**Inline servo gearmotor for machine axes**

**Who and why**
- Builders of packaging and conveying machines need a ready drive for belts and indexing tables. They buy it from our dealers, who fit it to machines already in service.

**Performance**
- Motor rated 1.7 kW; reduction exactly 6.4 to 1, because controllers in the field count motor turns.
- Output: at least 22 N m continuous at 550 rpm or faster; 160 N m peak, both ways.
- Belt pull of 2,000 N at the middle of the output shaft. Bearings last 10,000 hours at this pull with rated torque and speed.
- The axis often creeps or holds under load. Air up to 40 °C, dust and splashes: IP54.

**Size and mass**
- At most 530 mm long, 160 mm wide and 225 mm high, connectors included.
- At most 22 kg, so that two people can fit it.

**Must fit**
- Shaft end 25 k6 x 50, key 8 x 7 x 40, M10 end thread.
- Round flange 120 mm, spigot 80 j6 x 3, four 7 mm holes on a 100 mm circle.
- 400 V servo inverters with resolver and KTY inputs; M23 power and signal connectors.
- Dealers must be able to change the mounting pattern without draining oil.

**Business**
- 1,500 a year.
- Works cost up to 750 euros.
- We turn, mill, grind, cut gears, wind, paint and assemble. Regular suppliers cover forgings, castings in iron and light alloys, pressings, plastics, extrusions, sheet metal, rubber, heat treatment and standard parts.

## Design

**What the output asks of the motor**

1.7 kW at 4,050 rpm is 4.0 N m. Through 6.4 to 1 at an assumed 96% efficiency, that gives 4.0 × 6.4 × 0.96 = 24.6 N m at 633 rpm. The 160 N m peak needs 160 / (6.4 × 0.96) = 26 N m from the rotor. The inverter is limited there, although the motor should reach about 32 N m. Peak torque sizes teeth, shafts and seats; belt pull with rated torque sizes the bearings.

**Returning to the motor's axis**

A planetary stage can give exactly 6.4 with a 15-tooth sun, three 33-tooth planets and an 81-tooth ring. At module 1.25 the ring is about 101 mm across and fits. It loses on cost: an internal ring, a carrier and three planet bearings.

Two helical stages on equal 50 mm centres also bring the output back in line, with four gears that are all hobbed. The teeth are 25 to 52 and 13 to 40, and 52/25 × 40/13 is exactly 6.4. Both gears on the intermediate shaft have the same hand, so their thrusts partly cancel.

The 13-tooth pinion is the hardest worked. At peak it carries 160 / 0.0377 = 4.2 kN over 22 mm of face at module 1.75, or 110 MPa before the tooth-form factor. It gets a profile shift of +0.4 for a thicker root, and its wheel −0.4 to keep the centres. All gears are case-hardened 16MnCr5.

The wheels sit 0.03 mm tight on their shafts and are keyed. The first wheel's key alone would see about 300 MPa at peak, so the tight seat has to carry the torque. I estimate its grip at 100 N m against 54 N m, to be tested.

**A motor without magnets or fan**

A permanent-magnet rotor would be shorter and lighter, but the brief leaves room for length and mass, and little for magnets. A squirrel cage cast into stamped sheets serves the cost. With a 61.4 mm rotor 100 mm long, rated torque asks for 4.0 / (2π × 0.0307² × 0.1) = 6.8 kPa of shear at its surface.

A shaft-driven fan moves little air when the axis creeps. Heat therefore leaves through a finned 6063 extrusion, 125 mm square. The A380 cage casts well but conducts worse than pure aluminium, which costs slip and rotor heat.

**Keeping the stator tight in hot aluminium**

The stack is 106.15 mm, +0.11/0, in a 106 H7 bore. At 160 °C the bore opens by 0.34 mm, so even the tightest stack, 0.26 mm over, drops in. In service aluminium outgrows steel by about 0.00117 mm per degree here. Nominal sizes grip to about 148 °C, but the loosest pair only to 118 °C, and the motor may run hotter. Two M5 set screws in a notch back up the seat.

**Belt pull on a short neck**

The pull acts 56 mm ahead of the front bearing's centre, and the two output bearings are 79 mm apart. The front one carries 2,000 × 135 / 79 = 3.4 kN, or 3.7 kN with the gear forces. A 6205 ball bearing would last under 2,000 hours. A 6305 is 62 mm across and would leave 50 − 31 − 17.5 = 1.5 mm of iron beside the intermediate bore. A 22205 spherical roller bearing keeps the 52 mm bore and lasts over 60,000 hours.

The rear 6204 carries up to 2.0 kN: (13.5 / 2.0)³ = 307 million turns, or 8,100 hours. That is too short, so a 6304 must replace it before release: (15.9 / 2.0)³ = 502 million turns, or 13,200 hours. It thins the iron between the bearing plate's bores from 6.5 to 4 mm, whose strength under both press fits has to be worked out. The model still has the 6204.

The output shaft is 42CrMo4. At the front bearing, 112 N m of bending on 25 mm gives 73 MPa and peak torque adds 52 MPa of shear, 116 MPa combined. The output wheel's keyway is worse: belt and tooth loads can add up to about 120 N m of bending on 24 mm, which I estimate at 160 MPa combined with the torque.

**A gear case without a lid**

A case split along the shafts would put a joint through every bearing bore. This one has its large opening at the rear. The output wheel and pinion shaft enter there, a plate with the two inner bearings is screwed in after them, and the first wheel follows. Case, plate and output flange are grey iron, whose expansion stays close to that of the bearings.

An A356 adapter joins the case to the 145 mm square motor flange. Plate and adapter each sit on one round dowel and one in a slot, because two round holes would demand a tighter spacing than the dowels' play allows.

The output flange is a separate piece on a pilot, with six M6 screws and a dowel. The seal stays in the case, so a dealer can change the flange without losing oil.

**A pinion larger than its bearing**

The input pinion is 35 mm across its tips and the front motor bearing has a 25 mm bore. Cut on the shaft, it would stop the bearing from going on. It therefore plugs into the shaft's hollow nose after bearing and seal, and is locked by a 4 mm spring pin. The pin's 11.24 kN rating covers two shear planes, so alone it carries 5.62 × 15 = 84 N m.

**Forming the pieces at 1,500 a year**

This volume doesn't repay pressure dies for shields and covers, so they are gravity die cast in A356 and machined at the fits. The rotor cage does get a pressure die, because its long, thin bars must fill before they freeze. The iron parts are sand cast with 2.5 mm of stock; the case has 5 mm walls and 1.7° of draft. The 300,000 stator and 300,000 rotor sheets do justify progressive dies. Shafts are turned and ground.

Bearings, seals, resolver, connectors, plugs, breather and fasteners are bought.

**Leads, oil and dirt**

Three phase leads drop from the front connector to the front winding head, and earth has its own M4 screw in the front shield. Resolver leads pass through a 10 mm hole in the rear shield; the KTY leads go to the rear winding head. Silicone bushes line the holes.

Lip seals close both ends of the gear room. O-rings seal the shields' lips in the housing, and gaskets the joints of adapter, cover and connectors. The case takes 0.46 litres of oil.

**Order of assembly and service**

The wound stator drops into the warm housing. The rotor follows with its front shield, bearing, seal and pinion, then the rear shield, resolver, connectors and cover.

In the gearbox, the front bearings and output shaft go in first, then the output wheel, pinion shaft, bearing plate and first wheel from the rear. Output seal, flange and adapter follow. The motor is turned into mesh and held by four M8 bolts, which also release it for service once the oil is drained.

**Check against the brief**

- Exactly 6.4 to 1: met by the teeth. 1.7 kW: not shown; the motor's losses and its housing's cooling have to be worked out, and heating at 40 °C and while holding is to be tested.
- Continuous output: 24.6 N m at 633 rpm against 22 at 550, but open until that heat sum is done; the cage's slip is to be tested.
- 160 N m peak: to be tested, chiefly the wheels' tight seats, once the fatigue strength of the 13-tooth pinion and the output wheel's keyway is worked out.
- 10,000 hours at 2,000 N: missed. The rear output bearing gives 8,100 hours; 10,000 holds up to about 1,800 N. The 6304 must go in.
- IP54: to be tested.
- Size: met, 480 x 145 x 202 mm over shaft, cover and connector caps, against 530 x 160 x 225.
- Mass: met by calculation, under 22 kg. It is specified at 18.7 kg; the pieces add up nearer 20 kg, and oil adds about 0.4 kg, to be weighed.
- Shaft, flange, inverter and connectors: met, with 25 k6 x 50, key 8 x 7 x 40 and M10; 120 mm flange, spigot 80 j6 x 3, four 7 mm holes on 100 mm; 390 V winding, resolver, KTY and M23.
- Flange change without draining: met.
- 750 euros: not costed; all pieces have to be priced before release. Cage rotor, hobbed gears and gravity dies serve it.

Two weak spots remain. The loosest stator fit can let go at 118 °C and then relies on its screws, while the tightest may stretch the housing's 3 mm walls. The screws' hold at peak torque and the walls' stress must be calculated before release. The iron between the case's two front bores may hold shrinkage, so a first casting should be cut open there.

design.py (build123d, millimetres) builds the pieces and their assembly, and ends with product, the parts list, where each made piece names the folder of its shop programs. Its other words: bodies: what moves as one, the first standing still; joins: how the copies of a body hold; joints: a tree, each at 0 in the pose drawn; loose: taken away before the rest moves; couples: gears, screws, belts and cables; cables: drawn only; order: each copy with the way it comes from, and how far; show: about six seconds of the product at work; stands: false if it is held, hung or bolted down; mounted: what a wall, door or bench holds; carries: the load of its use; yearly: how many are made in a year; spec: the ratings, loads, sizes and flows of such a product; drives: what moves each axis; tools: tool points with their payload; tolerances: datums, sizes and fits that matter, by piece. Part 1 of 3:

FILE: design.py
"""Inline servo gearmotor: 1.7 kW squirrel-cage motor with resolver on a two-stage helical gearbox, 6.4 to 1.

Pieces are drawn with Z along the shafts, Y up and X across. A station is a Z, counted from the motor's flange face;
housings and shafts have their origin there, on their own axis.
"""
import functools
import math

from build123d import *


# ---------------------------------------------------------------- layout
AXIS_HEIGHT = 96  # the sump's depth under the main axis
CENTRES = 50  # main axis to intermediate shaft
GASKET, GASKET_SHEET = 0.5, 0.6  # squeezed and free; gaskets are drawn free
IRON_STOCK, DIE_STOCK = 2.5, 1.5  # machining stock on sand and gravity die castings
DRAFT, DIE_DRAFT, CORE_DRAFT = 1.7, 2, 3
IRON_FILLET, DIE_FILLET = 2, 1.5
EDGE = 0.5  # lead-in chamfer and edge break
K6, TIGHT, SPIGOT_PLAY = 0.01, 0.03, 0.02  # over size at bearing seats and at shrink seats; under size at spigots
K7, P9, H7 = 0.01, 0.02, 0.01  # under size in bearing bores and in keyseats; over size where a bearing floats
STATOR_SHRINK, STATOR_BAND = 0.15, 0.11
PITCH = {3: 0.5, 4: 0.7, 5: 0.8, 6: 1, 8: 1.25, 10: 1.5}
TAP_DRILL = {3: 2.5, 4: 3.3, 5: 4.2, 6: 5, 8: 6.8, 10: 8.5}
CLEARANCE = {3: 3.4, 4: 4.5, 5: 5.5, 6: 6.6, 8: 9}
COUNTERBORE = {5: 10, 6: 11}
DRILL_POINT = 140

# ---------------------------------------------------------------- standard parts
BEARINGS = {6202: (15, 35, 11, 21.4), 6203: (17, 40, 12, 24.4), 6204: (20, 47, 14, 28.6), 6205: (25, 52, 15, 33.6)}  # bore, outside, width, inner ring
ROLLER_BEARING = (25, 52, 18, 31.3)  # spherical roller bearing 22205, likewise; it takes the belt's pull at the output
ROLLER_ANGLE, ROLLER_RIB, ROLLER_PLAY = 13, 2, 0.03  # contact angle, width of the inner ring's ribs, play in the tracks
BORE_CLIPS = {35: (1.5, 37, 1.6, 5.4, 3.4, 6.8), 52: (2, 55, 2.15, 6.7, 4.7, 7.6)}  # DIN 472: thickness, groove, its width, lug, back, gap
SHAFT_CLIPS = {16: (1, 15.2, 1.1, 3.7, 2.2, 3.2), 20: (1.2, 19, 1.3, 4, 2.6, 3.6), 25: (1.2, 23.9, 1.3, 4.4, 3, 4.2)}  # DIN 471, likewise
END_KEY, WHEEL_KEY, FIRST_KEY = (8, 7, 40, 4, 3.3), (8, 7, 25, 4, 3.3), (5, 5, 16, 3, 2.3)  # DIN 6885 A: width, height, length, depth in shaft, in hub
SEAL_W, SHIM = 7, 0.5
DOWEL_D, DOWEL_L, DOWEL_DEEP = 5, 16, 9
DOWEL_SLOT_L, DOWEL_SLOT_W = 6, DOWEL_D + SPIGOT_PLAY  # a pilot or a first dowel centres a piece, and a dowel in this slot clocks it

# ---------------------------------------------------------------- gears: normal module, teeth, shift, hand
BACKLASH = 0.06
INPUT_PINION, FIRST_WHEEL = (1.25, 25, 0, -1), (1.25, 52, 0, 1)
SECOND_PINION, OUTPUT_WHEEL = (1.75, 13, 0.4, 1), (1.75, 40, -0.4, -1)
HELIX = {a[0]: math.degrees(math.acos(a[0] * (a[1] + b[1]) / (2 * CENTRES))) for a, b in ((INPUT_PINION, FIRST_WHEEL), (SECOND_PINION, OUTPUT_WHEEL))}
FIRST_RATIO, SECOND_RATIO = FIRST_WHEEL[1] / INPUT_PINION[1], OUTPUT_WHEEL[1] / SECOND_PINION[1]
FIRST_MESH, FIRST_FACE = -38, 16  # station of the middle of the teeth, and the wheel's width
SECOND_MESH, SECOND_FACE = -79, 22
PINION_WIDER = 2
KEY_ANGLE = 120  # the output key, from +X

# ---------------------------------------------------------------- gear case
PARTING = -9  # the adapter's parting; case and adapter share one drafted outline, whose sizes hold here
CASE_HALF, CASE_TOP, CASE_FLOOR, CASE_CORNER = 58.5, 60, 57, 3
ADAPTER_FRONT = -20
CASE_REAR, SUMP_FRONT, CASE_FRONT = ADAPTER_FRONT - GASKET, -88, -130
WALL = 5
NECK_D, NECK_FILLET, NECK_END = 91, 4, -161
BULGE_HALF, BULGE_DEPTH, BULGE_FRONT = 29, 78, -153
FLUTE_R, FLUTE_END = 8.5, -139
RIB_PITCH, RIB_W, RIB_END, RIB_DRAFT = 28.5, 2, -20, 1  # crest width
RIM_SCREWS = [(s * x, y) for x, y in ((20, 53), (51.5, 20), (51.5, -34), (33, -89)) for s in (-1, 1)]  # M6
RIM_DOWELS = [(50.5, 52), (-50.5, -88)]
RIM_BOSS_R, RIM_BOSS_L, RIM_THREAD = 6.5, 20, 13
PAD_SCREWS = [(s * x, y) for x, y in ((44, 40), (44, -52)) for s in (-1, 1)]  # M6
PAD_SEATS = [(s * x, y) for x, y in ((33, 45), (33, -58)) for s in (-1, 1)]
PAD_DOWELS = [PAD_SEATS[0], PAD_SEATS[3]]
PAD_FACE, PAD_LAND, PAD_THREAD = -66, 11, 12
PLUG_D, PLUG_PITCH, PLUG_L, PLUG_COLLAR, PLUG_RING, PLUG_SPOT = 16, 1.5, 12, 21, 1.5, 23  # DIN 908 M16 x 1.5
VENT_D, VENT_PITCH, VENT_L, VENT_RING, VENT_SPOT = 10, 1, 8, 1, 18
PORT_DEEP = 11
PORT_CORE, PORT_CORE_DEEP = 11.5, 9  # the plugs' bosses are cored from inside, and freeze with the wall
TOP, NEAR, FAR = (0, 1, 0), (-1, 0, 0), (1, 0, 0)
PLUG_PORTS = [((0, 54.5, -114), TOP), ((-53, -37, -111), NEAR), ((-55, -10, -49), NEAR),  # seat and way out
              ((55, -10, -49), FAR), ((55, -77, -49), FAR)]  # level and drain on the far side
VENT_PORT = ((-42.5, 55.2, -115), TOP)
TAG_L, TAG_W, TAG_T, TAG_PINS, TAG_STATION = 53, 24, 0.5, 40, -73  # rating plate
PIN_D, PIN_L = 2, 4  # ISO 8746

# ---------------------------------------------------------------- output flange: 120, spigot 80 j6, four holes on 100
FLANGE_D, FLANGE_FACE, FLANGE_BACK, FLANGE_BORE = 120, -169, -159, 46
SPIGOT_D, SPIGOT_H, FLANGE_PCD, FLANGE_HOLE = 80, 3, 100, 7
NECK_PCD, NECK_SCREWS, NECK_THREAD, NECK_GRIP = 65, 6, 13, 4.5  # M6 and a dowel
PILOT_END = FLANGE_BACK + 0.2  # the flange seats on the neck's end, and stays clear of this shoulder
GUARD_T, GUARD_PLAY = 3, 0.4

# ---------------------------------------------------------------- output shaft: end 25 k6 x 50 with key and M10 thread
END_D, END_L, END_THREAD, END_THREAD_L = 25, 50, 10, 22
SHAFT_TIP = FLANGE_FACE - END_L
COLLAR_D, OUTPUT_SEAL, OUTPUT_BEARING = 35, NECK_END + 1, -147
WHEEL_BORE, WHEEL_HUB_D, WHEEL_HUB_L, SUPPORT_RING = 24, 40, 30, 2
WHEEL_REAR = PAD_FACE - SUPPORT_RING
WHEEL_FRONT = WHEEL_REAR - WHEEL_HUB_L
SPACER_D, SPACER_FRONT = 31, OUTPUT_BEARING + ROLLER_BEARING[2]
OUTPUT_CLIP, PLATE_REAR = PAD_FACE + BEARINGS[6204][2], -48
OUTPUT_ROWS = [(END_D + K6, FLANGE_FACE, 1), (COLLAR_D, OUTPUT_BEARING - 3, 1.5), (SPACER_D, OUTPUT_BEARING, EDGE), (25 + K6, SPACER_FRONT + 1, EDGE),
               (24.9, WHEEL_FRONT - 1, EDGE), (WHEEL_BORE + TIGHT, WHEEL_REAR - 0.5, EDGE), (20 + K6, PLATE_REAR - 0.5, EDGE)]  # diameter, to station, chamfer
END_KEY_AT, WHEEL_KEY_AT = SHAFT_TIP + END_L / 2, WHEEL_FRONT + WHEEL_HUB_L / 2 - 1
SLEEVE_L, SLEEVE_TIP, SLEEVE_ROOT, SLEEVE_WALL, SLEEVE_GRIP = 48, 24.9, 32.5, 1.1, 4  # inside diameters; the tip grips the shaft
SLEEVE_RIDGE = ((8.4, 15.7), (12.5, 17))  # room for the key: width and height at tip and root

# ---------------------------------------------------------------- intermediate shaft and bearing plate
LAY_BEARING, FIRST_BORE, FIRST_HUB_D, LAY_END = -141, 16, 24, -27
LAY_CLIP = LAY_BEARING - SHIM  # shims are chosen to leave the shaft 0.05 to 0.1 of end play
FIRST_FRONT, FIRST_REAR = PAD_FACE + BEARINGS[6203][2], FIRST_MESH + FIRST_FACE / 2
FIRST_KEY_AT = FIRST_MESH - 2
PLATE_T, PLATE_ARM, PLATE_EAR, PLATE_BOSS, PLATE_WAIST = 10, 15, 13, (59, 52), 36
PLATE_BORES = [(0, [(47 - K7, OUTPUT_CLIP + 0.5, EDGE), (41, PLATE_REAR + 1, 0)]), (-CENTRES, [(40 - K7, FIRST_FRONT, EDGE), (34, PLATE_REAR + 1, 0)])]
NECK_ROWS = [(52 - K7, SPACER_FRONT, 1), (45, CASE_FRONT + WALL + 2, 0)]
LAY_BORE_ROWS = [(37, BULGE_FRONT, 0), (35 - K7, CASE_FRONT + WALL + 2, 0.8)]  # its mouth clears the neck

# ---------------------------------------------------------------- adapter and motor flange
SQUARE, SQUARE_CORNER, SQUARE_FRONT, SHIELD_T = 145, 3.5, -15, 11
BOLT_SQUARE = 124  # four M8
RELIEF_X, RELIEF_TOP, RELIEF_BOTTOM = 64, 24, -53  # the recess in each side of the adapter; its lower end slopes past the bolt
LUG_W, LUG_H, FOOT_TOP, FOOT_H = 15, 2.5, -69, 1
MOTOR_SPIGOT, MOTOR_SPIGOT_H = 80, 6
ADAPTER_SEAT = -8  # under the screw heads
ADAPTER_POCKET = (88, 46, -64)  # width, top, bottom

# ---------------------------------------------------------------- motor housing
HOUSING, HOUSING_END, SHELL_R = 125, 233, 56
RAW_BORE, STATOR_D, REAR_BORE = 102, 106, 104
SIDE_FINS = [(0, 3.6), (8.6, 2.2), (17.5, 3.6), (26.5, 3.6), (37.2, 2.2)]  # middle and thickness, each side of the centre line
TOP_FINS = [(0, 40), (25.7, 3.6), (37.2, 2.2)]  # the first is the land for the connectors
CORNER_FIN, CORNER_WALL, CORNER_FACET, SLIT_DEEP, FIN_EDGE = 39.8, 43, 64, 3.5, 0.6
TIE_R, TIE_THREAD, TIE_SEAT = 58.2, 16, 5.5  # M5 into the corners
BUSH_WALL, BUSH_GRIP = 1, 0.2  # silicone bushes line the holes that the leads pass
SOCKETS, SOCKET_HOLE, SOCKET_SCREWS, SOCKET_THREAD = (40, 207), 18, 19.8, 5.5  # M23 receptacles: four M3 on a square

# ---------------------------------------------------------------- active parts
LAMINATION, STACK_FRONT, STACK_L = 0.5, 58, 100
LAMINATIONS, STACK_REAR = round(STACK_L / LAMINATION), STACK_FRONT + STACK_L
STATOR_BORE, AIR_GAP, STATOR_SLOTS, TOOTH, SLOT_MOUTH, SLOT_START, SLOT_END = 62, 0.3, 24, 4, 2.2, 32.2, 45
LINER, CUFF = 0.25, 3
LOCK_W, LOCK_R, LOCK_L, LOCK_ANGLE = 5.4, 51.5, 12, -45  # M5 set screws stand in a notch of the stack, clock it and back up its shrink seat
LOCK_STATIONS = (STACK_FRONT + 20, STACK_REAR - 20)
HEAD_L, HEAD_IN, HEAD_OUT, HEAD_ROUND = 22, 32, 48, 6
CORE_BORE, BARS, BAR_W, BAR_L, BRIDGE = 25, 22, 3.4, 9.4, 1  # the core's seat on the shaft is knurled
SKEW = 360 / STATOR_SLOTS
ROTOR_R = STATOR_BORE / 2 - AIR_GAP
BAR_R = ROTOR_R - BRIDGE - BAR_L / 2
RING_IN, RING_OUT, RING_L = 19, 30.2, 6.5
SENSOR_D, SENSOR_L, SENSOR_R = 3, 14, 41

# ---------------------------------------------------------------- motor shaft and shields
NOSE, PINION_SHANK, SHANK_L = -25, 15, 22
CROSS_PIN, CROSS_PIN_L, CROSS_PIN_AT = 4, 24, -20
FRONT_BEARING, REAR_BEARING = -2, 202
WAVE_H, WAVE_INTO = 2.2, 0.3  # 3.9 high when free, it pushes with 90 N at its fitted height; drawn only this far into its seat
HUB_FRONT, HUB_D, INPUT_SEAL, LIP_L = -15, 54, 40, 9
FRONT_HUB_END, FRONT_HUB_D, FRONT_WEB = SHIELD_T + LIP_L, 64, 5
CORD, GLAND_W, GLAND_DEEP, GLAND_FROM_FACE = 2, 2.7, 1.6, 3  # O-rings and their grooves
EARTH_R, EARTH_ANGLE, EARTH_THREAD = 39.5, 135, 9  # M4
RESOLVER_D, RESOLVER_L, RESOLVER_BORE, RESOLVER_GAP_D = 52.4, 26, 12, 33  # size 21
REAR_FACE, REAR_FLATS, REAR_DIAGONAL = 247, 127, 149
RESOLVER_REAR = REAR_FACE + 0.3  # it stands proud, so that the clamp's six tabs are sprung onto it
RESOLVER_FRONT = RESOLVER_REAR - RESOLVER_L
REAR_HUB_D, REAR_WEB, REAR_POCKET, LEAD_HOLE, LEAD_HOLE_R = 62, 5, 100, 10, 39
NOTCH_W, NOTCH_DEEP, NOTCH_L = 4, 3, 7
CLAMP_R, CLAMP_T, CLAMP_LUG, CLAMP_THREAD = 32, 0.8, 9, 8  # M3
TAB_R, TAB_W = 23.5, 5
TAIL_THREAD, TAIL_PITCH, TAIL_END = 10, 1, 256
MOTOR_ROWS = [(25 + K6, FRONT_BEARING + BEARINGS[6205][2], 1), (30, STACK_FRONT, EDGE), (CORE_BORE + TIGHT, STACK_REAR + 2, EDGE), (24, REAR_BEARING, EDGE),
              (20 + K6, REAR_BEARING + BEARINGS[6204][2], EDGE), (17, RESOLVER_FRONT, EDGE), (RESOLVER_BORE - SPIGOT_PLAY, REAR_FACE - 1, EDGE), (TAIL_THREAD, TAIL_END, 0.8)]
TAIL_RELIEF = (8.4, REAR_FACE - 1, 2)  # diameter, from station, width
FRONT_BORE_ROWS = [(INPUT_SEAL, HUB_FRONT + SEAL_W + 0.5, EDGE), (36, FRONT_BEARING - 3.5, EDGE), (45, FRONT_BEARING, EDGE), (52 - K7, FRONT_HUB_END, 1)]
REAR_BORE_ROWS = [(47 + H7, REAR_BEARING + BEARINGS[6204][2] + WAVE_H, 1), (38, RESOLVER_FRONT, EDGE), (RESOLVER_D, REAR_FACE, EDGE)]
COVER_FLATS, COVER_DIAGONAL, COVER_T, COVER_END, COVER_DOME, COVER_WALL = 120, 147, 4.5, 261, 100, 3.5
COVER_R, COVER_THREAD, COUNTERSINK = 67, 8, 9.2  # M4

# ---------------------------------------------------------------- M23 angled receptacles
BASE, BASE_T, BASE_GASKET, ELBOW_D, ELBOW_H, ROOF_W = 26, 5, 1, 25, 28, 9
BARREL_L, THREAD_D, THREAD_END, INSERT_D, INSERT_BACK, INSERT_L = 21, 23, 43, 19, 14, 14
CAP_D, CAP_RIM, CAP_L, CAP_WALL = 27, 29, 22, 2
POWER_PINS = [(5.5 * math.cos(math.radians(a)), 5.5 * math.sin(math.radians(a))) for a in (18, 162, 234, 306)]
SIGNAL_PINS = [(r * math.cos(math.tau * k / n), r * math.sin(math.tau * k / n)) for r, n in ((6, 9), (2.4, 3)) for k in range(n)]

UP, DOWN = (Align.CENTER, Align.CENTER, Align.MIN), (Align.CENTER, Align.CENTER, Align.MAX)
FLIP = Rot(180, 0, 0)


# ================================================================ shared features
def slope(length, angle=DRAFT):
    return length * math.tan(math.radians(angle))


def around(radius, count, start=0):
    """Points on a bolt circle."""
    return [(radius * math.cos(a), radius * math.sin(a)) for a in (math.radians(start + 360 * k / count) for k in range(count))]


TIES, COVER_SCREWS, CLAMP_SCREWS = around(TIE_R, 4, 45), around(COVER_R, 4, 45), around(CLAMP_R, 3, 30)
FLANGE_HOLES, NECK_HOLES, NECK_DOWEL = around(FLANGE_PCD / 2, 4, 45), around(NECK_PCD / 2, NECK_SCREWS), around(NECK_PCD / 2, 1, 30)[0]
BOLTS = [(sx * BOLT_SQUARE / 2, sy * BOLT_SQUARE / 2) for sx, sy in ((1, 1), (-1, 1), (-1, -1), (1, -1))]
SOCKET_HOLES = [(sx * SOCKET_SCREWS / 2, sy * SOCKET_SCREWS / 2) for sx, sy in ((1, 1), (-1, 1), (-1, -1), (1, -1))]
EARTH = around(EARTH_R, 1, EARTH_ANGLE)[0]
TAG = Pos(RIB_PITCH / 2, CASE_TOP - slope(PARTING - TAG_STATION), TAG_STATION) * Rot(-90 - DRAFT, 0, 0)
TAG_HOLES = [(0, s * TAG_PINS / 2) for s in (-1, 1)]


def at(points, station, turn=Location()):
    return [Pos(x, y, station) * turn for x, y in points]


def port(seat, way):
    return Location(Plane(origin=seat, x_dir=(0, 0, 1), z_dir=way))


LOCKS = [Rot(0, 0, LOCK_ANGLE) * port((CORNER_FACET, 0, station), FAR) for station in LOCK_STATIONS]


def stepped(start, rows, inside=False):
    """Outline (radius, station) of a run of diameters, with a chamfer on each outside corner."""
    points, way = [], 1 if inside else -1
    for k, (d, end, edge) in enumerate(rows):
        steps = [way * (rows[n][0] - d) / 2 if 0 <= n < len(rows) else d for n in (k - 1, k + 1)]
        first, last = (min(edge, step) if step > 0.2 else 0 for step in steps)
        points += [(d / 2 + way * first, start), (d / 2, start + first), (d / 2, end - last), (d / 2 + way * last, end)]
        start = end
    return [p for k, p in enumerate(points) if k == 0 or math.dist(p, points[k - 1]) > 1e-6]


def half_section(points):
    """A closed outline (radius, station) to revolve."""
    with BuildSketch(Plane.XZ) as section:
        with BuildLine():
            Polyline(*points, close=True)
        make_face()
    return section.sketch


def to_axis(line):
    return half_section([(0, line[0][1]), *line, (0, line[-1][1])])


def band(d_in, d_out, start, width):
    """Section of a ring or a groove."""
    return half_section([(d_in / 2, start), (d_out / 2, start), (d_out / 2, start + width), (d_in / 2, start + width)])


def round_corners(builder, *corners):
    """The round edges at these places (radius, station)."""
    return builder.edges().filter_by(GeomType.CIRCLE).filter_by(lambda e: any(math.dist(c, (e.radius, e.arc_center.Z)) < 0.01 for c in corners))


def rim_of(part, station):
    """The outline of the largest face at that station."""
    return part.faces().filter_by(Plane.XY).filter_by(lambda f: abs(f.center().Z - station) < 0.01).sort_by(SortBy.AREA)[-1].outer_wire()


def drill_depth(d, thread):
    return thread + 3 * PITCH[d]


def point_length(d, point=DRILL_POINT):
    return slope(d / 2, 90 - point / 2)


@functools.cache
def drilled(d, depth, point=DRILL_POINT):
    """A blind hole down from z = 0, with the drill's point."""
    with BuildPart() as hole:
        revolve(half_section([(0, 1), (d / 2, 1), (d / 2, -depth), (0, -depth - point_length(d, point))]), Axis.Z)
    return hole.part


@functools.cache
def tapped(d, thread):
    """A blind coarse thread down from z = 0, over its deeper tap drill."""
    with BuildPart() as hole:
        add(drilled(TAP_DRILL[d], drill_depth(d, thread)))
        Cylinder(d / 2, thread, align=DOWN)
    return hole.part


@functools.cache
def reamed(d, depth):
    """A blind dowel hole down from z = 0, over its deeper pilot hole."""
    with BuildPart() as hole:
        add(drilled(d - 0.2, depth + 1.5))
        Cylinder(d / 2, depth, align=DOWN)
    return hole.part


@functools.cache
def counterbored(d, seat):
    """A screw's way down from z = 0, with its head's seat so deep."""
    with BuildPart() as hole:
        Cylinder(COUNTERBORE[d] / 2, seat, align=DOWN)
        Cylinder(CLEARANCE[d] / 2, seat + 15, align=DOWN)
    return hole.part


def dowel_slot(centring, dowel, station):
    """It points at the hole or pilot that centres the piece, and takes up the scatter of their distance."""
    with BuildSketch(Plane.XY.offset(station)) as slot:
        with Locations(dowel):
            SlotOverall(DOWEL_SLOT_L, DOWEL_SLOT_W, rotation=math.degrees(math.atan2(dowel[1] - centring[1], dowel[0] - centring[0])))
    return slot.sketch


def keyseat(key, shaft_d, station):
    """The closed keyway of a shaft, on its +X side."""
    with BuildSketch(Plane(origin=(shaft_d / 2 - key[3], 0, station), x_dir=(0, 0, 1), z_dir=(1, 0, 0))) as seat:
        SlotOverall(key[2], key[0] - P9)
    return seat.sketch


def octagon(flats, diagonal, station, corner=1.5):
    with BuildSketch(Plane.XY.offset(station)) as outline:
        Rectangle(flats, flats)
        Rectangle(diagonal, diagonal, rotation=45, mode=Mode.INTERSECT)
        fillet(outline.vertices(), corner)
    return outline.sketch


# ================================================================ gears
def pitch_radius(gear):
    return gear[0] * gear[1] / 2 / math.cos(math.radians(HELIX[gear[0]]))


def tip_diameter(gear):
    return round(2 * (pitch_radius(gear) + gear[0] * (1 + gear[2])), 1)


def lead(gear):
    """Length of one turn of a tooth; negative for a left hand."""
    return gear[3] * math.tau * pitch_radius(gear) / math.tan(math.radians(HELIX[gear[0]]))


def tooth_gap(gear, start, width):
    """One helical involute gap; at the middle of the face a tooth stands on +X."""
    module, teeth, shift, _ = gear
    pressure = math.atan(math.tan(math.radians(20)) / math.cos(math.radians(HELIX[module])))
    pitch = pitch_radius(gear)
    base, root, rim = pitch * math.cos(pressure), pitch - module * (1.25 - shift), tip_diameter(gear) / 2 + 0.2
    half_tooth = (math.pi / 2 + 2 * shift * math.tan(math.radians(20))) / teeth - BACKLASH / (2 * pitch)

    def flank(radius):
        roll = math.acos(min(base / radius, 1))
        angle = math.pi / teeth - (half_tooth + math.tan(pressure) - pressure - math.tan(roll) + roll)
        return radius * math.cos(angle), radius * math.sin(angle)

    foot = root + 0.2 * module
    upper = [flank(foot + (rim - foot) * k / 5) for k in range(6)]
    lower = [(x, -y) for x, y in upper]
    with BuildSketch(Plane.XY.offset(start - 1).rotated((0, 0, 180 / teeth - 360 * (width / 2 + 1) / lead(gear)))) as gap:
        with BuildLine():
            Spline(*upper)
            Spline(*lower)
            ThreePointArc(upper[0], (root, 0), lower[0])
            Polyline(upper[-1], (rim + 0.5, 0), lower[-1])
        make_face()
    return Solid.extrude_linear_with_rotation(gap.sketch.face(), (0, 0, start - 1), (0, 0, width + 2), 360 * (width + 2) / lead(gear))


def meshing(angle, gear, mate, toward):
    """How the mate stands when the gear stands at angle and the mate's centre lies toward that direction."""
    return toward + 180 + 180 / mate[1] - (angle - toward) * gear[1] / mate[1]


LAY_ANGLE = meshing(KEY_ANGLE, OUTPUT_WHEEL, SECOND_PINION, -90)
ROTOR_ANGLE = meshing(LAY_ANGLE, FIRST_WHEEL, INPUT_PINION, 90)
SECOND_W, INPUT_W = SECOND_FACE + PINION_WIDER, FIRST_FACE + PINION_WIDER
SECOND_FRONT, INPUT_FRONT = SECOND_MESH - SECOND_W / 2, FIRST_MESH - INPUT_W / 2
LAY_ROWS = [(15 + K6, LAY_BEARING + BEARINGS[6202][2], EDGE), (20, SECOND_FRONT, EDGE), (tip_diameter(SECOND_PINION), SECOND_FRONT + SECOND_W, 1),
            (21, PAD_FACE, EDGE), (17 + K6, FIRST_FRONT - 0.5, EDGE), (FIRST_BORE + TIGHT, LAY_END, EDGE)]
INPUT_ROWS = [(tip_diameter(INPUT_PINION), INPUT_FRONT + INPUT_W, 0.8), (22, NOSE, EDGE), (PINION_SHANK + TIGHT, NOSE + SHANK_L, 1)]
# Wheels have their origin in the middle of the teeth.
WHEEL_START, FIRST_START = WHEEL_FRONT - SECOND_MESH, FIRST_FRONT - FIRST_MESH
WHEEL_ROWS = [(WHEEL_HUB_D, -SECOND_FACE / 2, EDGE), (tip_diameter(OUTPUT_WHEEL), SECOND_FACE / 2, 1)]
FIRST_ROWS = [(FIRST_HUB_D, FIRST_START + 2, EDGE), (FIRST_HUB_D + 6, -FIRST_FACE / 2, EDGE), (tip_diameter(FIRST_WHEEL), FIRST_FACE / 2, 0.8)]


def keyed_wheel(gear, start, rows, face, bore, key):
    end = rows[-1][1]
    with BuildPart() as wheel:
        revolve(half_section(stepped(start, rows) + stepped(start, [(bore, end, EDGE)], True)[::-1]), Axis.Z)
        with BuildSketch(Plane.XY.offset(start)):
            Rectangle(bore / 2 + key[4], key[0], align=(Align.MIN, Align.CENTER))
        extrude(amount=end - start, mode=Mode.SUBTRACT)
        gap = tooth_gap(gear, -face / 2, face)
        with PolarLocations(0, gear[1]):
            add(gap, mode=Mode.SUBTRACT)
    return wheel.part


def make_output_wheel():
    return keyed_wheel(OUTPUT_WHEEL, WHEEL_START, WHEEL_ROWS, SECOND_FACE, WHEEL_BORE, WHEEL_KEY)


def make_first_wheel():
    return keyed_wheel(FIRST_WHEEL, FIRST_START, FIRST_ROWS, FIRST_FACE, FIRST_BORE, FIRST_KEY)


def make_pinion_shaft():
    with BuildPart() as shaft:
        revolve(to_axis(stepped(LAY_BEARING, LAY_ROWS)), Axis.Z)
        revolve(band(SHAFT_CLIPS[16][1], 20, FIRST_REAR, SHAFT_CLIPS[16][2]), Axis.Z, mode=Mode.SUBTRACT)
        extrude(keyseat(FIRST_KEY, FIRST_BORE, FIRST_KEY_AT), FIRST_KEY[1], mode=Mode.SUBTRACT)
        gap = tooth_gap(SECOND_PINION, SECOND_FRONT, SECOND_W)
        with PolarLocations(0, SECOND_PINION[1]):
            add(gap, mode=Mode.SUBTRACT)
    return shaft.part


def make_input_pinion():
    with BuildPart() as pinion:
        revolve(to_axis(stepped(INPUT_FRONT, INPUT_ROWS)), Axis.Z)
        with Locations((0, 0, CROSS_PIN_AT)):
            Cylinder(CROSS_PIN / 2, 2 * PINION_SHANK, rotation=(0, 90, 0), mode=Mode.SUBTRACT)
        gap = tooth_gap(INPUT_PINION, INPUT_FRONT, INPUT_W)
        with PolarLocations(0, INPUT_PINION[1]):
            add(gap, mode=Mode.SUBTRACT)
    return pinion.part


# ================================================================ gearbox
def make_output_shaft():
    with BuildPart() as shaft:
        revolve(to_axis(stepped(SHAFT_TIP, OUTPUT_ROWS)), Axis.Z)
        revolve(band(SHAFT_CLIPS[20][1], 24, OUTPUT_CLIP, SHAFT_CLIPS[20][2]), Axis.Z, mode=Mode.SUBTRACT)
        extrude(keyseat(END_KEY, END_D, END_KEY_AT), END_KEY[1], mode=Mode.SUBTRACT)
        extrude(keyseat(WHEEL_KEY, WHEEL_BORE, WHEEL_KEY_AT), WHEEL_KEY[1], mode=Mode.SUBTRACT)
        with Locations(Pos(0, 0, SHAFT_TIP) * FLIP):
            add(tapped(END_THREAD, END_THREAD_L), mode=Mode.SUBTRACT)
    return shaft.part


SPACER_L, SPACER_BORE = WHEEL_FRONT - SPACER_FRONT, 25.1


def make_spacer_bush():
    with BuildPart() as bush:
        revolve(half_section(stepped(0, [(SPACER_D, SPACER_L, EDGE)]) + stepped(0, [(SPACER_BORE, SPACER_L, EDGE)], True)[::-1]), Axis.Z)
    return bush.part


def case_outline(station, half, top, bottom, inset=0):
    """A rectangle with the case's draft, as it is at that station."""
    less = inset + slope(PARTING - station)
    with BuildSketch() as outline:
        with Locations((0, (top - bottom) / 2)):
            Rectangle(2 * (half - less), top + bottom - 2 * less)
    return outline.sketch


def drafted_box(rear, front, half, top, bottom, inset=0, corner=0, blunt=0):
    with BuildPart() as box:
        with BuildSketch(Plane.XY.offset(rear)):
            add(case_outline(rear, half, top, bottom, inset))
        extrude(amount=front - rear)
        draft(box.faces().filter_by(Plane.XY, reverse=True), Plane.XY.offset(rear), -DRAFT)
        if corner:
            fillet(box.edges().group_by(Axis.Z)[1], corner)
        if blunt:
            fillet(box.edges().group_by(Axis.Z)[0], blunt)
    return box.part


def sharp_edges(part, rear):
    """Edges in front of that station where two faces meet at an angle."""
    normals = lambda edge: [face.normal_at(edge @ 0.5) for face in part.faces() if edge in face.edges()]
    return [edge for edge in part.edges() if (edge @ 0.5).Z < rear - 1 and Vector.dot(*normals(edge)) < 0.99]


def box_and_sump(inset, front):
    """The blended block of the case, or with an inset its hollow."""
    rear = CASE_REAR + IRON_STOCK
    box, sump = drafted_box(rear, front, CASE_HALF, CASE_TOP, CASE_FLOOR, inset), drafted_box(rear, SUMP_FRONT + inset, CASE_HALF, 0, AXIS_HEIGHT, inset)
    with BuildPart() as block:
        add([box, sump])
        fillet([edge for edge in block.edges() if edge.is_interior], IRON_FILLET)
        fillet(sharp_edges(block.part, rear), CASE_CORNER)
    return block.part


@functools.cache
def rib(length):
    """Its crest runs from the origin along -Z."""
    with BuildPart() as bar:
        with BuildSketch():
            Trapezoid(RIB_W + 3, 2.5, 60, align=(Align.CENTER, Align.MAX))
        extrude(amount=-length)
        chamfer(bar.edges().group_by(Axis.Z)[0].sort_by(Axis.Y)[-1], 1.5)
    return bar.part


@functools.cache
def case_body():
    """The case's outside as cast, solid."""
    rear, neck_end, neck_r = CASE_REAR + IRON_STOCK, NECK_END - IRON_STOCK, NECK_D / 2
    block, bulge = box_and_sump(0, CASE_FRONT), drafted_box(SUMP_FRONT + WALL, BULGE_FRONT, BULGE_HALF, -20, BULGE_DEPTH, corner=6, blunt=2.5)
    with BuildPart() as body:
        add([block, bulge])
        fillet(sharp_edges(body.part, rear), IRON_FILLET)
        with BuildSketch(Plane.XZ):
            with BuildLine():
                Polyline((neck_r + NECK_FILLET, CASE_FRONT), (neck_r + NECK_FILLET, CASE_FRONT + 2), (0, CASE_FRONT + 2), (0, neck_end),
                         (neck_r - slope(CASE_FRONT - neck_end), neck_end), (neck_r, CASE_FRONT - NECK_FILLET))
                RadiusArc((neck_r, CASE_FRONT - NECK_FILLET), (neck_r + NECK_FILLET, CASE_FRONT), NECK_FILLET + 0.2)
            make_face()
        revolve(axis=Axis.Z)
        # flutes give the flange bolts room
        flute_r = FLUTE_R - slope(FLUTE_END - neck_end)
        with BuildPart(mode=Mode.PRIVATE) as flute:
            with BuildSketch(Plane.XZ):
                with BuildLine():
                    Polyline((0, FLUTE_END + flute_r - 2), (0, neck_end - 1), (FLUTE_R, neck_end - 1), (flute_r, FLUTE_END))
                    RadiusArc((flute_r, FLUTE_END), (0, FLUTE_END + flute_r - 2), -flute_r - 0.6)
                make_face()
            revolve(axis=Axis.Z)
        with Locations(*at(FLANGE_HOLES, 0)):
            add(flute.part, mode=Mode.SUBTRACT)
        # the ribs have less draft than the walls, and so fade toward the rear
        less = slope(PARTING - RIB_END)
        ribs = [((k * RIB_PITCH, CASE_TOP - less), 0, CASE_FRONT) for k in (-1, 0, 1)]
        ribs += [((s * (CASE_HALF - less), k * RIB_PITCH), -90 * s, SUMP_FRONT if k == -2 else CASE_FRONT) for k in (-2, -1, 0, 1) for s in (-1, 1)]
        for crest, turn, front in ribs:
            with Locations(Pos(*crest, RIB_END) * Rot(0, 0, turn) * Rot(-RIB_DRAFT, 0, 0)):
                add(rib(RIB_END - front - 2))
    return body.part


NECK_CORE, SHOULDER_CORE, LAY_CORE = 47, 40, 30  # cored sizes of the bores
NECK_CORE_END = -134.5  # the rest of the bearing's seat is milled from the shoulder


@functools.cache
def case_room():
    """The oil room and the rough bores, as the core leaves them."""
    rear, front = CASE_REAR + IRON_STOCK, CASE_FRONT + WALL + 1
    block, channel = box_and_sump(WALL, front), drafted_box(SUMP_FRONT + 2 * WALL, front, BULGE_HALF, -20, BULGE_DEPTH, WALL, 4, CASE_CORNER)
    with BuildPart() as room:
        add([block, channel])
        # bosses for the adapter's screws and dowels
        with BuildSketch(Plane.XY.offset(rear)):
            add(rim_bosses())
        extrude(amount=-RIM_BOSS_L - IRON_STOCK, mode=Mode.SUBTRACT)
        # pads for the bearing plate, each with a raised land
        for (x, y), (seat_x, seat_y) in zip(PAD_SCREWS, PAD_SEATS):
            height = 30 if y > 0 else 24
            with BuildSketch(Plane.XY.offset(PAD_FACE - 2)):
                with Locations((math.copysign(abs(seat_x) + 9, x), y + 8 if y > 0 else seat_y + 4)):
                    RectangleRounded(32, height, 7)
            extrude(amount=SUMP_FRONT + WALL - 1 - PAD_FACE + 2, mode=Mode.SUBTRACT)
            extrude(land((x, y), (seat_x, seat_y), PAD_LAND, PAD_FACE - 2), 4, mode=Mode.SUBTRACT)
        # bosses behind the ports and the rating plate's pins
        for place, d in [(p, PLUG_D) for p in PLUG_PORTS] + [(VENT_PORT, VENT_D)]:
            with Locations(port(*place) * Pos(0, 0, -PORT_DEEP)):
                Cone(d / 2 + 4, d / 2 + 7, PORT_DEEP + 2, align=UP, mode=Mode.SUBTRACT)
        with Locations(*[port(*place) * Pos(0, 0, -PORT_DEEP) for place in PLUG_PORTS]):
            Cone(PORT_CORE / 2, PORT_CORE / 2 - slope(PORT_CORE_DEEP, CORE_DRAFT), PORT_CORE_DEEP, align=UP)
        with Locations(*[TAG * p for p in at(TAG_HOLES, -WALL - 2.5)]):
            Cone(3, 6, 3, align=UP, mode=Mode.SUBTRACT)
        step = (NECK_CORE / 2, NECK_CORE_END)
        revolve(to_axis([(NECK_CORE / 2, NECK_END - IRON_STOCK), step, (SHOULDER_CORE / 2, step[1]), (SHOULDER_CORE / 2, front + 1)]), Axis.Z)
        fillet(round_corners(room, step), IRON_FILLET)
        with Locations((0, -CENTRES, NECK_END - IRON_STOCK)):
            Cylinder(LAY_CORE / 2, front + 1 - NECK_END + IRON_STOCK, align=UP)
    return room.part


def land(a, b, width, station=0):
    """A round-ended strip from a to b."""
    with BuildSketch(Plane.XY.offset(station)) as strip:
        SlotCenterPoint(((a[0] + b[0]) / 2, (a[1] + b[1]) / 2), b, width)
    return strip.sketch


def rim_bosses():
    """Each boss of the rim runs out into its wall."""
    with BuildSketch() as bosses:
        for x, y in RIM_SCREWS:
            add(land((x, y), (x * 1.2, y) if abs(x) > CASE_HALF - 2 * WALL else (x, y * 1.2), 2 * RIM_BOSS_R))
        for x, y in RIM_DOWELS:
            with Locations((x + math.copysign(4, x), y + math.copysign(4, y))):
                RectangleRounded(20, 20, 6)
    return bosses.sketch


def make_gear_case():
    body, room = case_body(), case_room()
    with BuildPart() as case:
        add(body)
        add(room, mode=Mode.SUBTRACT)
        # rear face, and the seats of the bearing plate
        split(bisect_by=Plane.XY.offset(CASE_REAR), keep=Keep.BOTTOM)
        for screw, seat in zip(PAD_SCREWS, PAD_SEATS):
            extrude(land(screw, seat, PAD_LAND + 1, PAD_FACE), IRON_STOCK, mode=Mode.SUBTRACT)
        for points, station, hole in ((RIM_SCREWS, CASE_REAR, tapped(6, RIM_THREAD)), (RIM_DOWELS, CASE_REAR, reamed(DOWEL_D, DOWEL_DEEP)),
                                      (PAD_SCREWS, PAD_FACE, tapped(6, PAD_THREAD)), (PAD_DOWELS, PAD_FACE, reamed(DOWEL_D, DOWEL_DEEP))):
            with Locations(*at(points, station)):
                add(hole, mode=Mode.SUBTRACT)
        # neck: pilot for the flange, bearing bore, circlip groove
        pilot = (SPIGOT_D - SPIGOT_PLAY) / 2
        revolve(half_section([(0, NECK_END), (pilot - EDGE, NECK_END), (pilot, NECK_END + EDGE), (pilot, PILOT_END), (NECK_D, PILOT_END), (NECK_D, NECK_END - 5), (0, NECK_END - 5)]), Axis.Z, mode=Mode.SUBTRACT)
        revolve(to_axis(stepped(NECK_END, NECK_ROWS, True)), Axis.Z, mode=Mode.SUBTRACT)
        revolve(band(50, BORE_CLIPS[52][1], OUTPUT_BEARING - BORE_CLIPS[52][2], BORE_CLIPS[52][2]), Axis.Z, mode=Mode.SUBTRACT)
        for points, hole in ((NECK_HOLES, tapped(6, NECK_THREAD)), ([NECK_DOWEL], reamed(DOWEL_D, DOWEL_DEEP))):
            with Locations(*at(points, NECK_END, FLIP)):
                add(hole, mode=Mode.SUBTRACT)
        # bore of the intermediate shaft
        with BuildPart(mode=Mode.PRIVATE) as bore:
            revolve(to_axis(stepped(NECK_END, LAY_BORE_ROWS, True)), Axis.Z)
            revolve(band(33, BORE_CLIPS[35][1], LAY_CLIP - BORE_CLIPS[35][2], BORE_CLIPS[35][2]), Axis.Z)
        with Locations((0, -CENTRES)):
            add(bore.part, mode=Mode.SUBTRACT)
        # spot-faced ports, and the holes for the rating plate
        for places, d, spot in ((PLUG_PORTS, PLUG_D, PLUG_SPOT), ([VENT_PORT], VENT_D, VENT_SPOT)):
            with Locations(*[port(*p) for p in places]):
                Cylinder(spot / 2, 8, align=UP, mode=Mode.SUBTRACT)
                Cylinder(d / 2, PORT_DEEP + 2, align=DOWN, mode=Mode.SUBTRACT)
        with Locations(*[TAG * p for p in at(TAG_HOLES, 0)]):
            add(drilled(PIN_D, PIN_L, 118), mode=Mode.SUBTRACT)
    return case.part


@functools.cache
def bearing_plate_casting():
    front = PAD_FACE - IRON_STOCK
    with BuildPart() as casting:
        for screw, seat in zip(PAD_SCREWS, PAD_SEATS):
            root = (0, 0 if screw[1] > 0 else -CENTRES)
            knee = ((screw[0] + seat[0]) / 2, (screw[1] + seat[1]) / 2)
            extrude(land(root, knee, PLATE_ARM, front), IRON_STOCK + PLATE_T - 1, taper=DRAFT)
            extrude(land(screw, seat, PLATE_EAR, front), IRON_STOCK + PLATE_T + 1.5, taper=DRAFT)
        for d, (y, rows) in zip(PLATE_BOSS, PLATE_BORES):
            with Locations((0, y, front)):
                Cone(d / 2, d / 2 - slope(PLATE_REAR - front), PLATE_REAR - front, align=UP)
        extrude(land((0, 0), (0, -CENTRES), PLATE_WAIST, front), PLATE_REAR - front, taper=DRAFT)
        for y, rows in PLATE_BORES:
            cored = rows[-1][0] / 2 - IRON_STOCK
            with Locations((0, y, front)):
                Cone(cored, cored + slope(PLATE_REAR - front, 2), PLATE_REAR - front, align=UP, mode=Mode.SUBTRACT)
    return casting.part


def make_bearing_plate():
    casting = bearing_plate_casting()
    with BuildPart() as plate:
        add(casting)
        split(bisect_by=Plane.XY.offset(PAD_FACE), keep=Keep.TOP)
        for screw, seat in zip(PAD_SCREWS, PAD_SEATS):
            extrude(land(screw, seat, 16, PAD_FACE + PLATE_T), IRON_STOCK, mode=Mode.SUBTRACT)
        for y, rows in PLATE_BORES:
            with BuildPart(mode=Mode.PRIVATE) as bore:
                revolve(to_axis(stepped(PAD_FACE, rows, True)), Axis.Z)
            with Locations((0, y)):
                add(bore.part, mode=Mode.SUBTRACT)
        for points, d in ((PAD_SCREWS, CLEARANCE[6]), (PAD_DOWELS[:1], DOWEL_D)):
            with Locations(*at(points, PAD_FACE)):
                Cylinder(d / 2, PLATE_T, align=UP, mode=Mode.SUBTRACT)
        extrude(dowel_slot(*PAD_DOWELS, PAD_FACE), PLATE_T, mode=Mode.SUBTRACT)
    return plate.part


def flange_radius(station):
    """The rim keeps its draft, and has its size in the middle."""
    return FLANGE_D / 2 + slope(station - (FLANGE_FACE + FLANGE_BACK) / 2)


@functools.cache
def output_flange_casting():
    back, face, front = FLANGE_BACK + IRON_STOCK, FLANGE_FACE - IRON_STOCK, FLANGE_FACE - SPIGOT_H - IRON_STOCK
    boss, cored = SPIGOT_D / 2 + IRON_STOCK, FLANGE_BORE / 2 - IRON_STOCK
    with BuildPart() as casting:
        revolve(half_section([(cored - 0.7, back), (flange_radius(back), back), (flange_radius(face), face), (boss + 1, face), (boss, front), (cored, front)]), Axis.Z)
        fillet(round_corners(casting, (boss + 1, face)), IRON_FILLET)
    return casting.part


SPIGOT_LINE = stepped(FLANGE_FACE - SPIGOT_H, [(SPIGOT_D, FLANGE_FACE, EDGE), (FLANGE_D, FLANGE_BACK, 0)])[:3]
FACE_BREAK, BACK_BREAK = ([(flange_radius(z) - EDGE, z), (flange_radius(z) + EDGE, z + way * 2 * EDGE)] for z, way in ((FLANGE_FACE, 1), (FLANGE_BACK, -1)))  # the rim's chamfers
FLANGE_BORE_ROWS = [(FLANGE_BORE, NECK_END, EDGE), (SPIGOT_D, FLANGE_BACK, EDGE)]


def make_output_flange():
    casting = output_flange_casting()
    with BuildPart() as flange:
        add(casting)
        revolve(to_axis(SPIGOT_LINE + FACE_BREAK + BACK_BREAK[::-1]), Axis.Z, mode=Mode.INTERSECT)
        revolve(to_axis(stepped(FLANGE_FACE - SPIGOT_H, FLANGE_BORE_ROWS, True)), Axis.Z, mode=Mode.SUBTRACT)
        with Locations(*at(FLANGE_HOLES, FLANGE_FACE)):
            Cylinder(FLANGE_HOLE / 2, FLANGE_BACK - FLANGE_FACE, align=UP, mode=Mode.SUBTRACT)
        with Locations(*at(NECK_HOLES, FLANGE_FACE - SPIGOT_H, FLIP)):
            add(counterbored(6, NECK_END - NECK_GRIP - FLANGE_FACE + SPIGOT_H), mode=Mode.SUBTRACT)
        for points, station, d in ((FLANGE_HOLES, FLANGE_FACE, FLANGE_HOLE), (NECK_HOLES, FLANGE_FACE - SPIGOT_H, COUNTERBORE[6])):
            with Locations(*at(points, station)):
                Cone(d / 2 + EDGE, d / 2 - EDGE, 2 * EDGE, align=UP, mode=Mode.SUBTRACT)
        extrude(dowel_slot((0, 0), NECK_DOWEL, FLANGE_FACE - SPIGOT_H), NECK_END - FLANGE_FACE + SPIGOT_H, mode=Mode.SUBTRACT)
    return flange.part


def make_flange_guard():
    with BuildPart() as guard:
        with BuildSketch():
            Circle(FLANGE_D / 2)
            Circle((SPIGOT_D + GUARD_PLAY) / 2, mode=Mode.SUBTRACT)
            with Locations(*FLANGE_HOLES):
                Circle(FLANGE_HOLE / 2, mode=Mode.SUBTRACT)
        extrude(amount=GUARD_T)
    return guard.part


def sleeve_form(wall):
    """The cone with its ridge over the key: the room inside, or with a wall the outside."""
    (tip_w, tip_h), (root_w, root_h) = SLEEVE_RIDGE
    with BuildPart() as form:
        if wall:
            Cone(SLEEVE_TIP / 2 + wall, SLEEVE_ROOT / 2 + wall, SLEEVE_L, align=UP)
        else:
            revolve(to_axis([(SLEEVE_TIP / 2, 0), (SLEEVE_TIP / 2 + 0.04, SLEEVE_GRIP), (SLEEVE_ROOT / 2, SLEEVE_L)]), Axis.Z)
        for station, width, height in ((SLEEVE_WALL - wall, tip_w, tip_h), (SLEEVE_L, root_w, root_h)):
            with BuildSketch(Plane.XY.offset(station)):
                RectangleRounded(height + wall, width + 2 * wall, 0.5 + wall, align=(Align.MIN, Align.CENTER))
        loft()
    return form.part


def make_shaft_sleeve():
    outside, inside = sleeve_form(SLEEVE_WALL), sleeve_form(0)
    with BuildPart() as sleeve:
        add(outside)
        add(inside, mode=Mode.SUBTRACT)
    return sleeve.part


def make_rating_plate():
    with BuildPart() as plate:
        with BuildSketch():
            RectangleRounded(TAG_W, TAG_L, 1)
            with Locations(*TAG_HOLES):
                Circle(PIN_D / 2 + 0.15, mode=Mode.SUBTRACT)
        extrude(amount=TAG_T)
    return plate.part


@functools.cache
def adapter_casting():
    front, rear = ADAPTER_FRONT - DIE_STOCK, -GASKET + DIE_STOCK
    width, top, bottom = ADAPTER_POCKET
    with BuildPart() as casting:
        with BuildSketch(Plane.XY.offset(PARTING)):
            RectangleRounded(SQUARE, SQUARE, SQUARE_CORNER)
        extrude(amount=rear - PARTING, taper=DRAFT)
        with BuildSketch(Plane.XY.offset(PARTING)):
            RectangleRounded(SQUARE, SQUARE, SQUARE_CORNER)
            with BuildSketch(mode=Mode.SUBTRACT) as relief:
                Polygon((RELIEF_X, RELIEF_TOP), (RELIEF_X, RELIEF_BOTTOM), (RELIEF_X + 12, RELIEF_BOTTOM - 12), (RELIEF_X + 12, RELIEF_TOP), align=None)
                fillet(relief.vertices().group_by(Axis.X)[0], 2)
                mirror(about=Plane.YZ)
        extrude(amount=SQUARE_FRONT - PARTING, taper=DRAFT)
        # the band that meets the case, with its lugs and its foot
        add(drafted_box(PARTING, front, CASE_HALF, CASE_TOP, AXIS_HEIGHT, corner=CASE_CORNER))
        fillet(casting.edges(Select.NEW).filter_by(lambda e: abs(e.bounding_box().max.Z - SQUARE_FRONT) < 0.01), DIE_FILLET)
        for x, y in RIM_SCREWS[:4]:
            beside = abs(x) > abs(y)
            with BuildSketch(Plane.XY.offset(PARTING)):
                with Locations((math.copysign(CASE_HALF, x), y) if beside else (x, CASE_TOP)):
                    RectangleRounded(LUG_W, 2 * LUG_H, 2, rotation=90 * beside)
            extrude(amount=front - PARTING, taper=DRAFT)
        with BuildSketch(Plane.XY.offset(PARTING)):
            with Locations((0, (FOOT_TOP - AXIS_HEIGHT + 1) / 2)):
                RectangleRounded(2 * (CASE_HALF + FOOT_H), AXIS_HEIGHT + FOOT_TOP - 1, 3)
        extrude(amount=front - PARTING, taper=DRAFT)
        # pocket toward the gears, and the rough bore
        with BuildPart(mode=Mode.SUBTRACT) as pocket:
            with BuildSketch(Plane.XY.offset(front)):
                with Locations((0, (top + bottom) / 2)):
                    RectangleRounded(width, top - bottom, 12)
            extrude(amount=PARTING - front, taper=CORE_DRAFT)
            fillet(pocket.edges().group_by(Axis.Z)[-1], 3)
        cored = MOTOR_SPIGOT / 2 - DIE_STOCK
        with Locations((0, 0, PARTING)):
            Cone(cored - 0.5, cored, rear - PARTING, align=UP, mode=Mode.SUBTRACT)
    return casting.part


FOOT_SEAT = PARTING - 1  # spot faces of the two lowest screws


def make_adapter_plate():
    casting = adapter_casting()
    with BuildPart() as adapter:
        add(casting)
        split(bisect_by=Plane.XY.offset(ADAPTER_FRONT), keep=Keep.TOP)
        split(bisect_by=Plane.XY.offset(-GASKET), keep=Keep.BOTTOM)
        radius = MOTOR_SPIGOT / 2
        revolve(to_axis([(radius, PARTING), (radius, -GASKET - EDGE), (radius + EDGE, -GASKET)]), Axis.Z, mode=Mode.SUBTRACT)
        for points, seat in ((RIM_SCREWS[:6], ADAPTER_SEAT), (RIM_SCREWS[6:], FOOT_SEAT)):
            with Locations(*at(points, 0)):
                add(counterbored(6, -seat), mode=Mode.SUBTRACT)
        with Locations(RIM_DOWELS[0]):
            Cylinder(DOWEL_D / 2, -ADAPTER_FRONT, align=DOWN, mode=Mode.SUBTRACT)
        extrude(dowel_slot(*RIM_DOWELS, ADAPTER_FRONT), PARTING - ADAPTER_FRONT, mode=Mode.SUBTRACT)
        with Locations(*at(BOLTS, 0)):
            Cylinder(8 / 2, 2 * PITCH[8] - SQUARE_FRONT, align=DOWN, mode=Mode.SUBTRACT)
        for station in (ADAPTER_FRONT, -GASKET):
            chamfer(rim_of(adapter, station).edges(), EDGE)
    return adapter.part

def make_case_gasket():
    with BuildPart() as gasket:
        with BuildSketch() as flat:
            add(case_outline(CASE_REAR, CASE_HALF, CASE_TOP, AXIS_HEIGHT))
            with BuildSketch(mode=Mode.SUBTRACT):
                add(case_outline(CASE_REAR, CASE_HALF, CASE_TOP, AXIS_HEIGHT, WALL))
                add(rim_bosses(), mode=Mode.SUBTRACT)
            fillet(flat.faces()[0].outer_wire().vertices(), CASE_CORNER)
            for points, d in ((RIM_SCREWS, CLEARANCE[6]), (RIM_DOWELS, DOWEL_D + 0.4)):
                with Locations(*points):
                    Circle(d / 2, mode=Mode.SUBTRACT)
        extrude(amount=GASKET_SHEET)
    return gasket.part


def make_motor_gasket():
    with BuildPart() as gasket:
        with BuildSketch():
            RectangleRounded(SQUARE - 1, SQUARE - 1, 10)
            Circle(MOTOR_SPIGOT / 2 + EDGE, mode=Mode.SUBTRACT)
            with Locations(*BOLTS):
                Circle(CLEARANCE[8] / 2, mode=Mode.SUBTRACT)
        extrude(amount=GASKET_SHEET)
    return gasket.part


# ================================================================ motor
def fin_gaps(fins):
    """From, to and floor of the gaps on one side of a face's centre line; the last is the slit beside the corner fin."""
    flanks = [(mid + t / 2, after - u / 2) for (mid, t), (after, u) in zip(fins, fins[1:])]
    gaps = [(a, b, max(math.sqrt(SHELL_R**2 - a**2), HOUSING / 2 - 2.7 * (b - a))) for a, b in flanks]
    return gaps + [(fins[-1][0] + fins[-1][1] / 2, CORNER_FIN, HOUSING / 2 - SLIT_DEEP)]


@functools.cache
def housing_section():
    """The extruded profile's outside."""
    half, knee = HOUSING / 2, CORNER_FACET * math.sqrt(2) - CORNER_WALL
    corners = []
    for quarter, fins in enumerate((SIDE_FINS, TOP_FINS, SIDE_FINS, SIDE_FINS)):
        side = [p for a, b, floor in fin_gaps(fins) for p in ((half, a), (floor, a), (floor, b), (half, b))] + [(half, CORNER_WALL), (knee, CORNER_WALL)]
        corners += [Vector(p).rotate(Axis.Z, 90 * quarter) for p in [(x, -y) for x, y in side[::-1]] + side]
    with BuildSketch() as section:
        Polygon(*corners, align=None)
        fillet(section.vertices(), FIN_EDGE)
    return section.sketch


HOUSING_BORE = [(STATOR_D / 2 + 1, SHIELD_T), (STATOR_D / 2, SHIELD_T + 1), (STATOR_D / 2, STACK_REAR), (REAR_BORE / 2, STACK_REAR),  # the stack stops on the step
                (REAR_BORE / 2, HOUSING_END - 1), (REAR_BORE / 2 + 1, HOUSING_END)]


def make_motor_housing():
    with BuildPart() as housing:
        with BuildSketch(Plane.XY.offset(SHIELD_T)):
            add(housing_section())
        extrude(amount=HOUSING_END - SHIELD_T)
        revolve(to_axis(HOUSING_BORE), Axis.Z, mode=Mode.SUBTRACT)
        with Locations(*at(TIES, SHIELD_T, FLIP), *at(TIES, HOUSING_END)):
            add(tapped(5, TIE_THREAD), mode=Mode.SUBTRACT)
        with Locations(*[port((0, HOUSING / 2, station), TOP) for station in SOCKETS]):
            Cylinder(SOCKET_HOLE / 2, HOUSING / 4, align=DOWN, mode=Mode.SUBTRACT)
            with Locations(*SOCKET_HOLES):
                add(tapped(3, SOCKET_THREAD), mode=Mode.SUBTRACT)
        with Locations(*[on_facet * Pos(0, 0, 1) for on_facet in LOCKS]):
            Cylinder(5 / 2, CORNER_FACET + 1 - LOCK_R, align=DOWN, mode=Mode.SUBTRACT)
    return housing.part


def core_pin(bore, root, tip):
    """Flank (radius, station) of the die's pin that casts a bore with its stock."""
    return [(bore / 2 - DIE_STOCK, root), (bore / 2 - DIE_STOCK - slope(abs(tip - root), CORE_DRAFT), tip)]


@functools.cache
def front_shield_casting():
    face, back, front, end = -DIE_STOCK, SHIELD_T + DIE_STOCK, HUB_FRONT - DIE_STOCK, FRONT_HUB_END + DIE_STOCK
    spigot, hub, lip, step = MOTOR_SPIGOT / 2 + DIE_STOCK, HUB_D / 2 + DIE_STOCK, STATOR_D / 2 + DIE_STOCK, -MOTOR_SPIGOT_H - DIE_STOCK
    with BuildPart() as casting:
        with BuildSketch(Plane.XY.offset(face)):
            RectangleRounded(SQUARE + 0.5, SQUARE + 0.5, SQUARE_CORNER)
        extrude(amount=back - face, taper=DIE_DRAFT)
        revolve(to_axis([(hub, front), (hub + 0.5, step), (spigot, step), (spigot + 0.5, face), (lip + 0.5, face), (lip + 0.5, back), (lip, end)]), Axis.Z)
        # pocket between hub and lip, crossed by the boss of the earth screw
        with BuildPart(mode=Mode.SUBTRACT) as pocket:
            revolve(half_section([(FRONT_HUB_D / 2, end), (FRONT_HUB_D / 2 + 1, FRONT_WEB), (lip - 8.5, FRONT_WEB), (lip - 7.5, end)]), Axis.Z)
            fillet(pocket.edges().group_by(Axis.Z)[0], 3)
            with Locations(Rot(0, 0, EARTH_ANGLE) * Pos(EARTH_R, 0, FRONT_WEB - 1)):
                Wedge(24, end - FRONT_WEB + 2, 11, 0, 1, 24, 10, rotation=(90, 0, 0), align=(Align.CENTER, Align.MIN, Align.CENTER), mode=Mode.SUBTRACT)
        cored = [*core_pin(FRONT_BORE_ROWS[1][0], front, face), *core_pin(FRONT_BORE_ROWS[3][0], end, face)[::-1]]
        revolve(to_axis(cored), Axis.Z, mode=Mode.SUBTRACT)
        fillet(round_corners(casting, (hub + 0.5, step), (spigot + 0.5, face), (lip + 0.5, back), cored[2]), DIE_FILLET)
    return casting.part


FRONT_SHIELD_ROWS = [(HUB_D, -MOTOR_SPIGOT_H, EDGE), (MOTOR_SPIGOT - SPIGOT_PLAY, 0, EDGE), (1.5 * SQUARE, SHIELD_T, 0), (STATOR_D - SPIGOT_PLAY, FRONT_HUB_END, 1)]


def make_front_shield():
    casting = front_shield_casting()
    with BuildPart() as shield:
        add(casting)
        revolve(to_axis(stepped(HUB_FRONT, FRONT_SHIELD_ROWS)), Axis.Z, mode=Mode.INTERSECT)
        revolve(to_axis(stepped(HUB_FRONT, FRONT_BORE_ROWS, True)), Axis.Z, mode=Mode.SUBTRACT)
        revolve(band(50, BORE_CLIPS[52][1], MOTOR_ROWS[0][1], BORE_CLIPS[52][2]), Axis.Z, mode=Mode.SUBTRACT)
        revolve(band(STATOR_D - 2 * GLAND_DEEP, STATOR_D + 1, SHIELD_T + GLAND_FROM_FACE, GLAND_W), Axis.Z, mode=Mode.SUBTRACT)
        with Locations(*at(TIES, 0, FLIP)):
            add(counterbored(5, TIE_SEAT), mode=Mode.SUBTRACT)
        with Locations(*at(BOLTS, 0)):
            Cylinder(CLEARANCE[8] / 2, SHIELD_T, align=UP, mode=Mode.SUBTRACT)
        with Locations((*EARTH, FRONT_HUB_END)):
            add(tapped(4, EARTH_THREAD), mode=Mode.SUBTRACT)
        for station in (0, SHIELD_T):
            chamfer(rim_of(shield, station).edges(), EDGE)
    return shield.part


REAR_HUB_FRONT, REAR_LIP = REAR_BEARING - 1, HOUSING_END - LIP_L
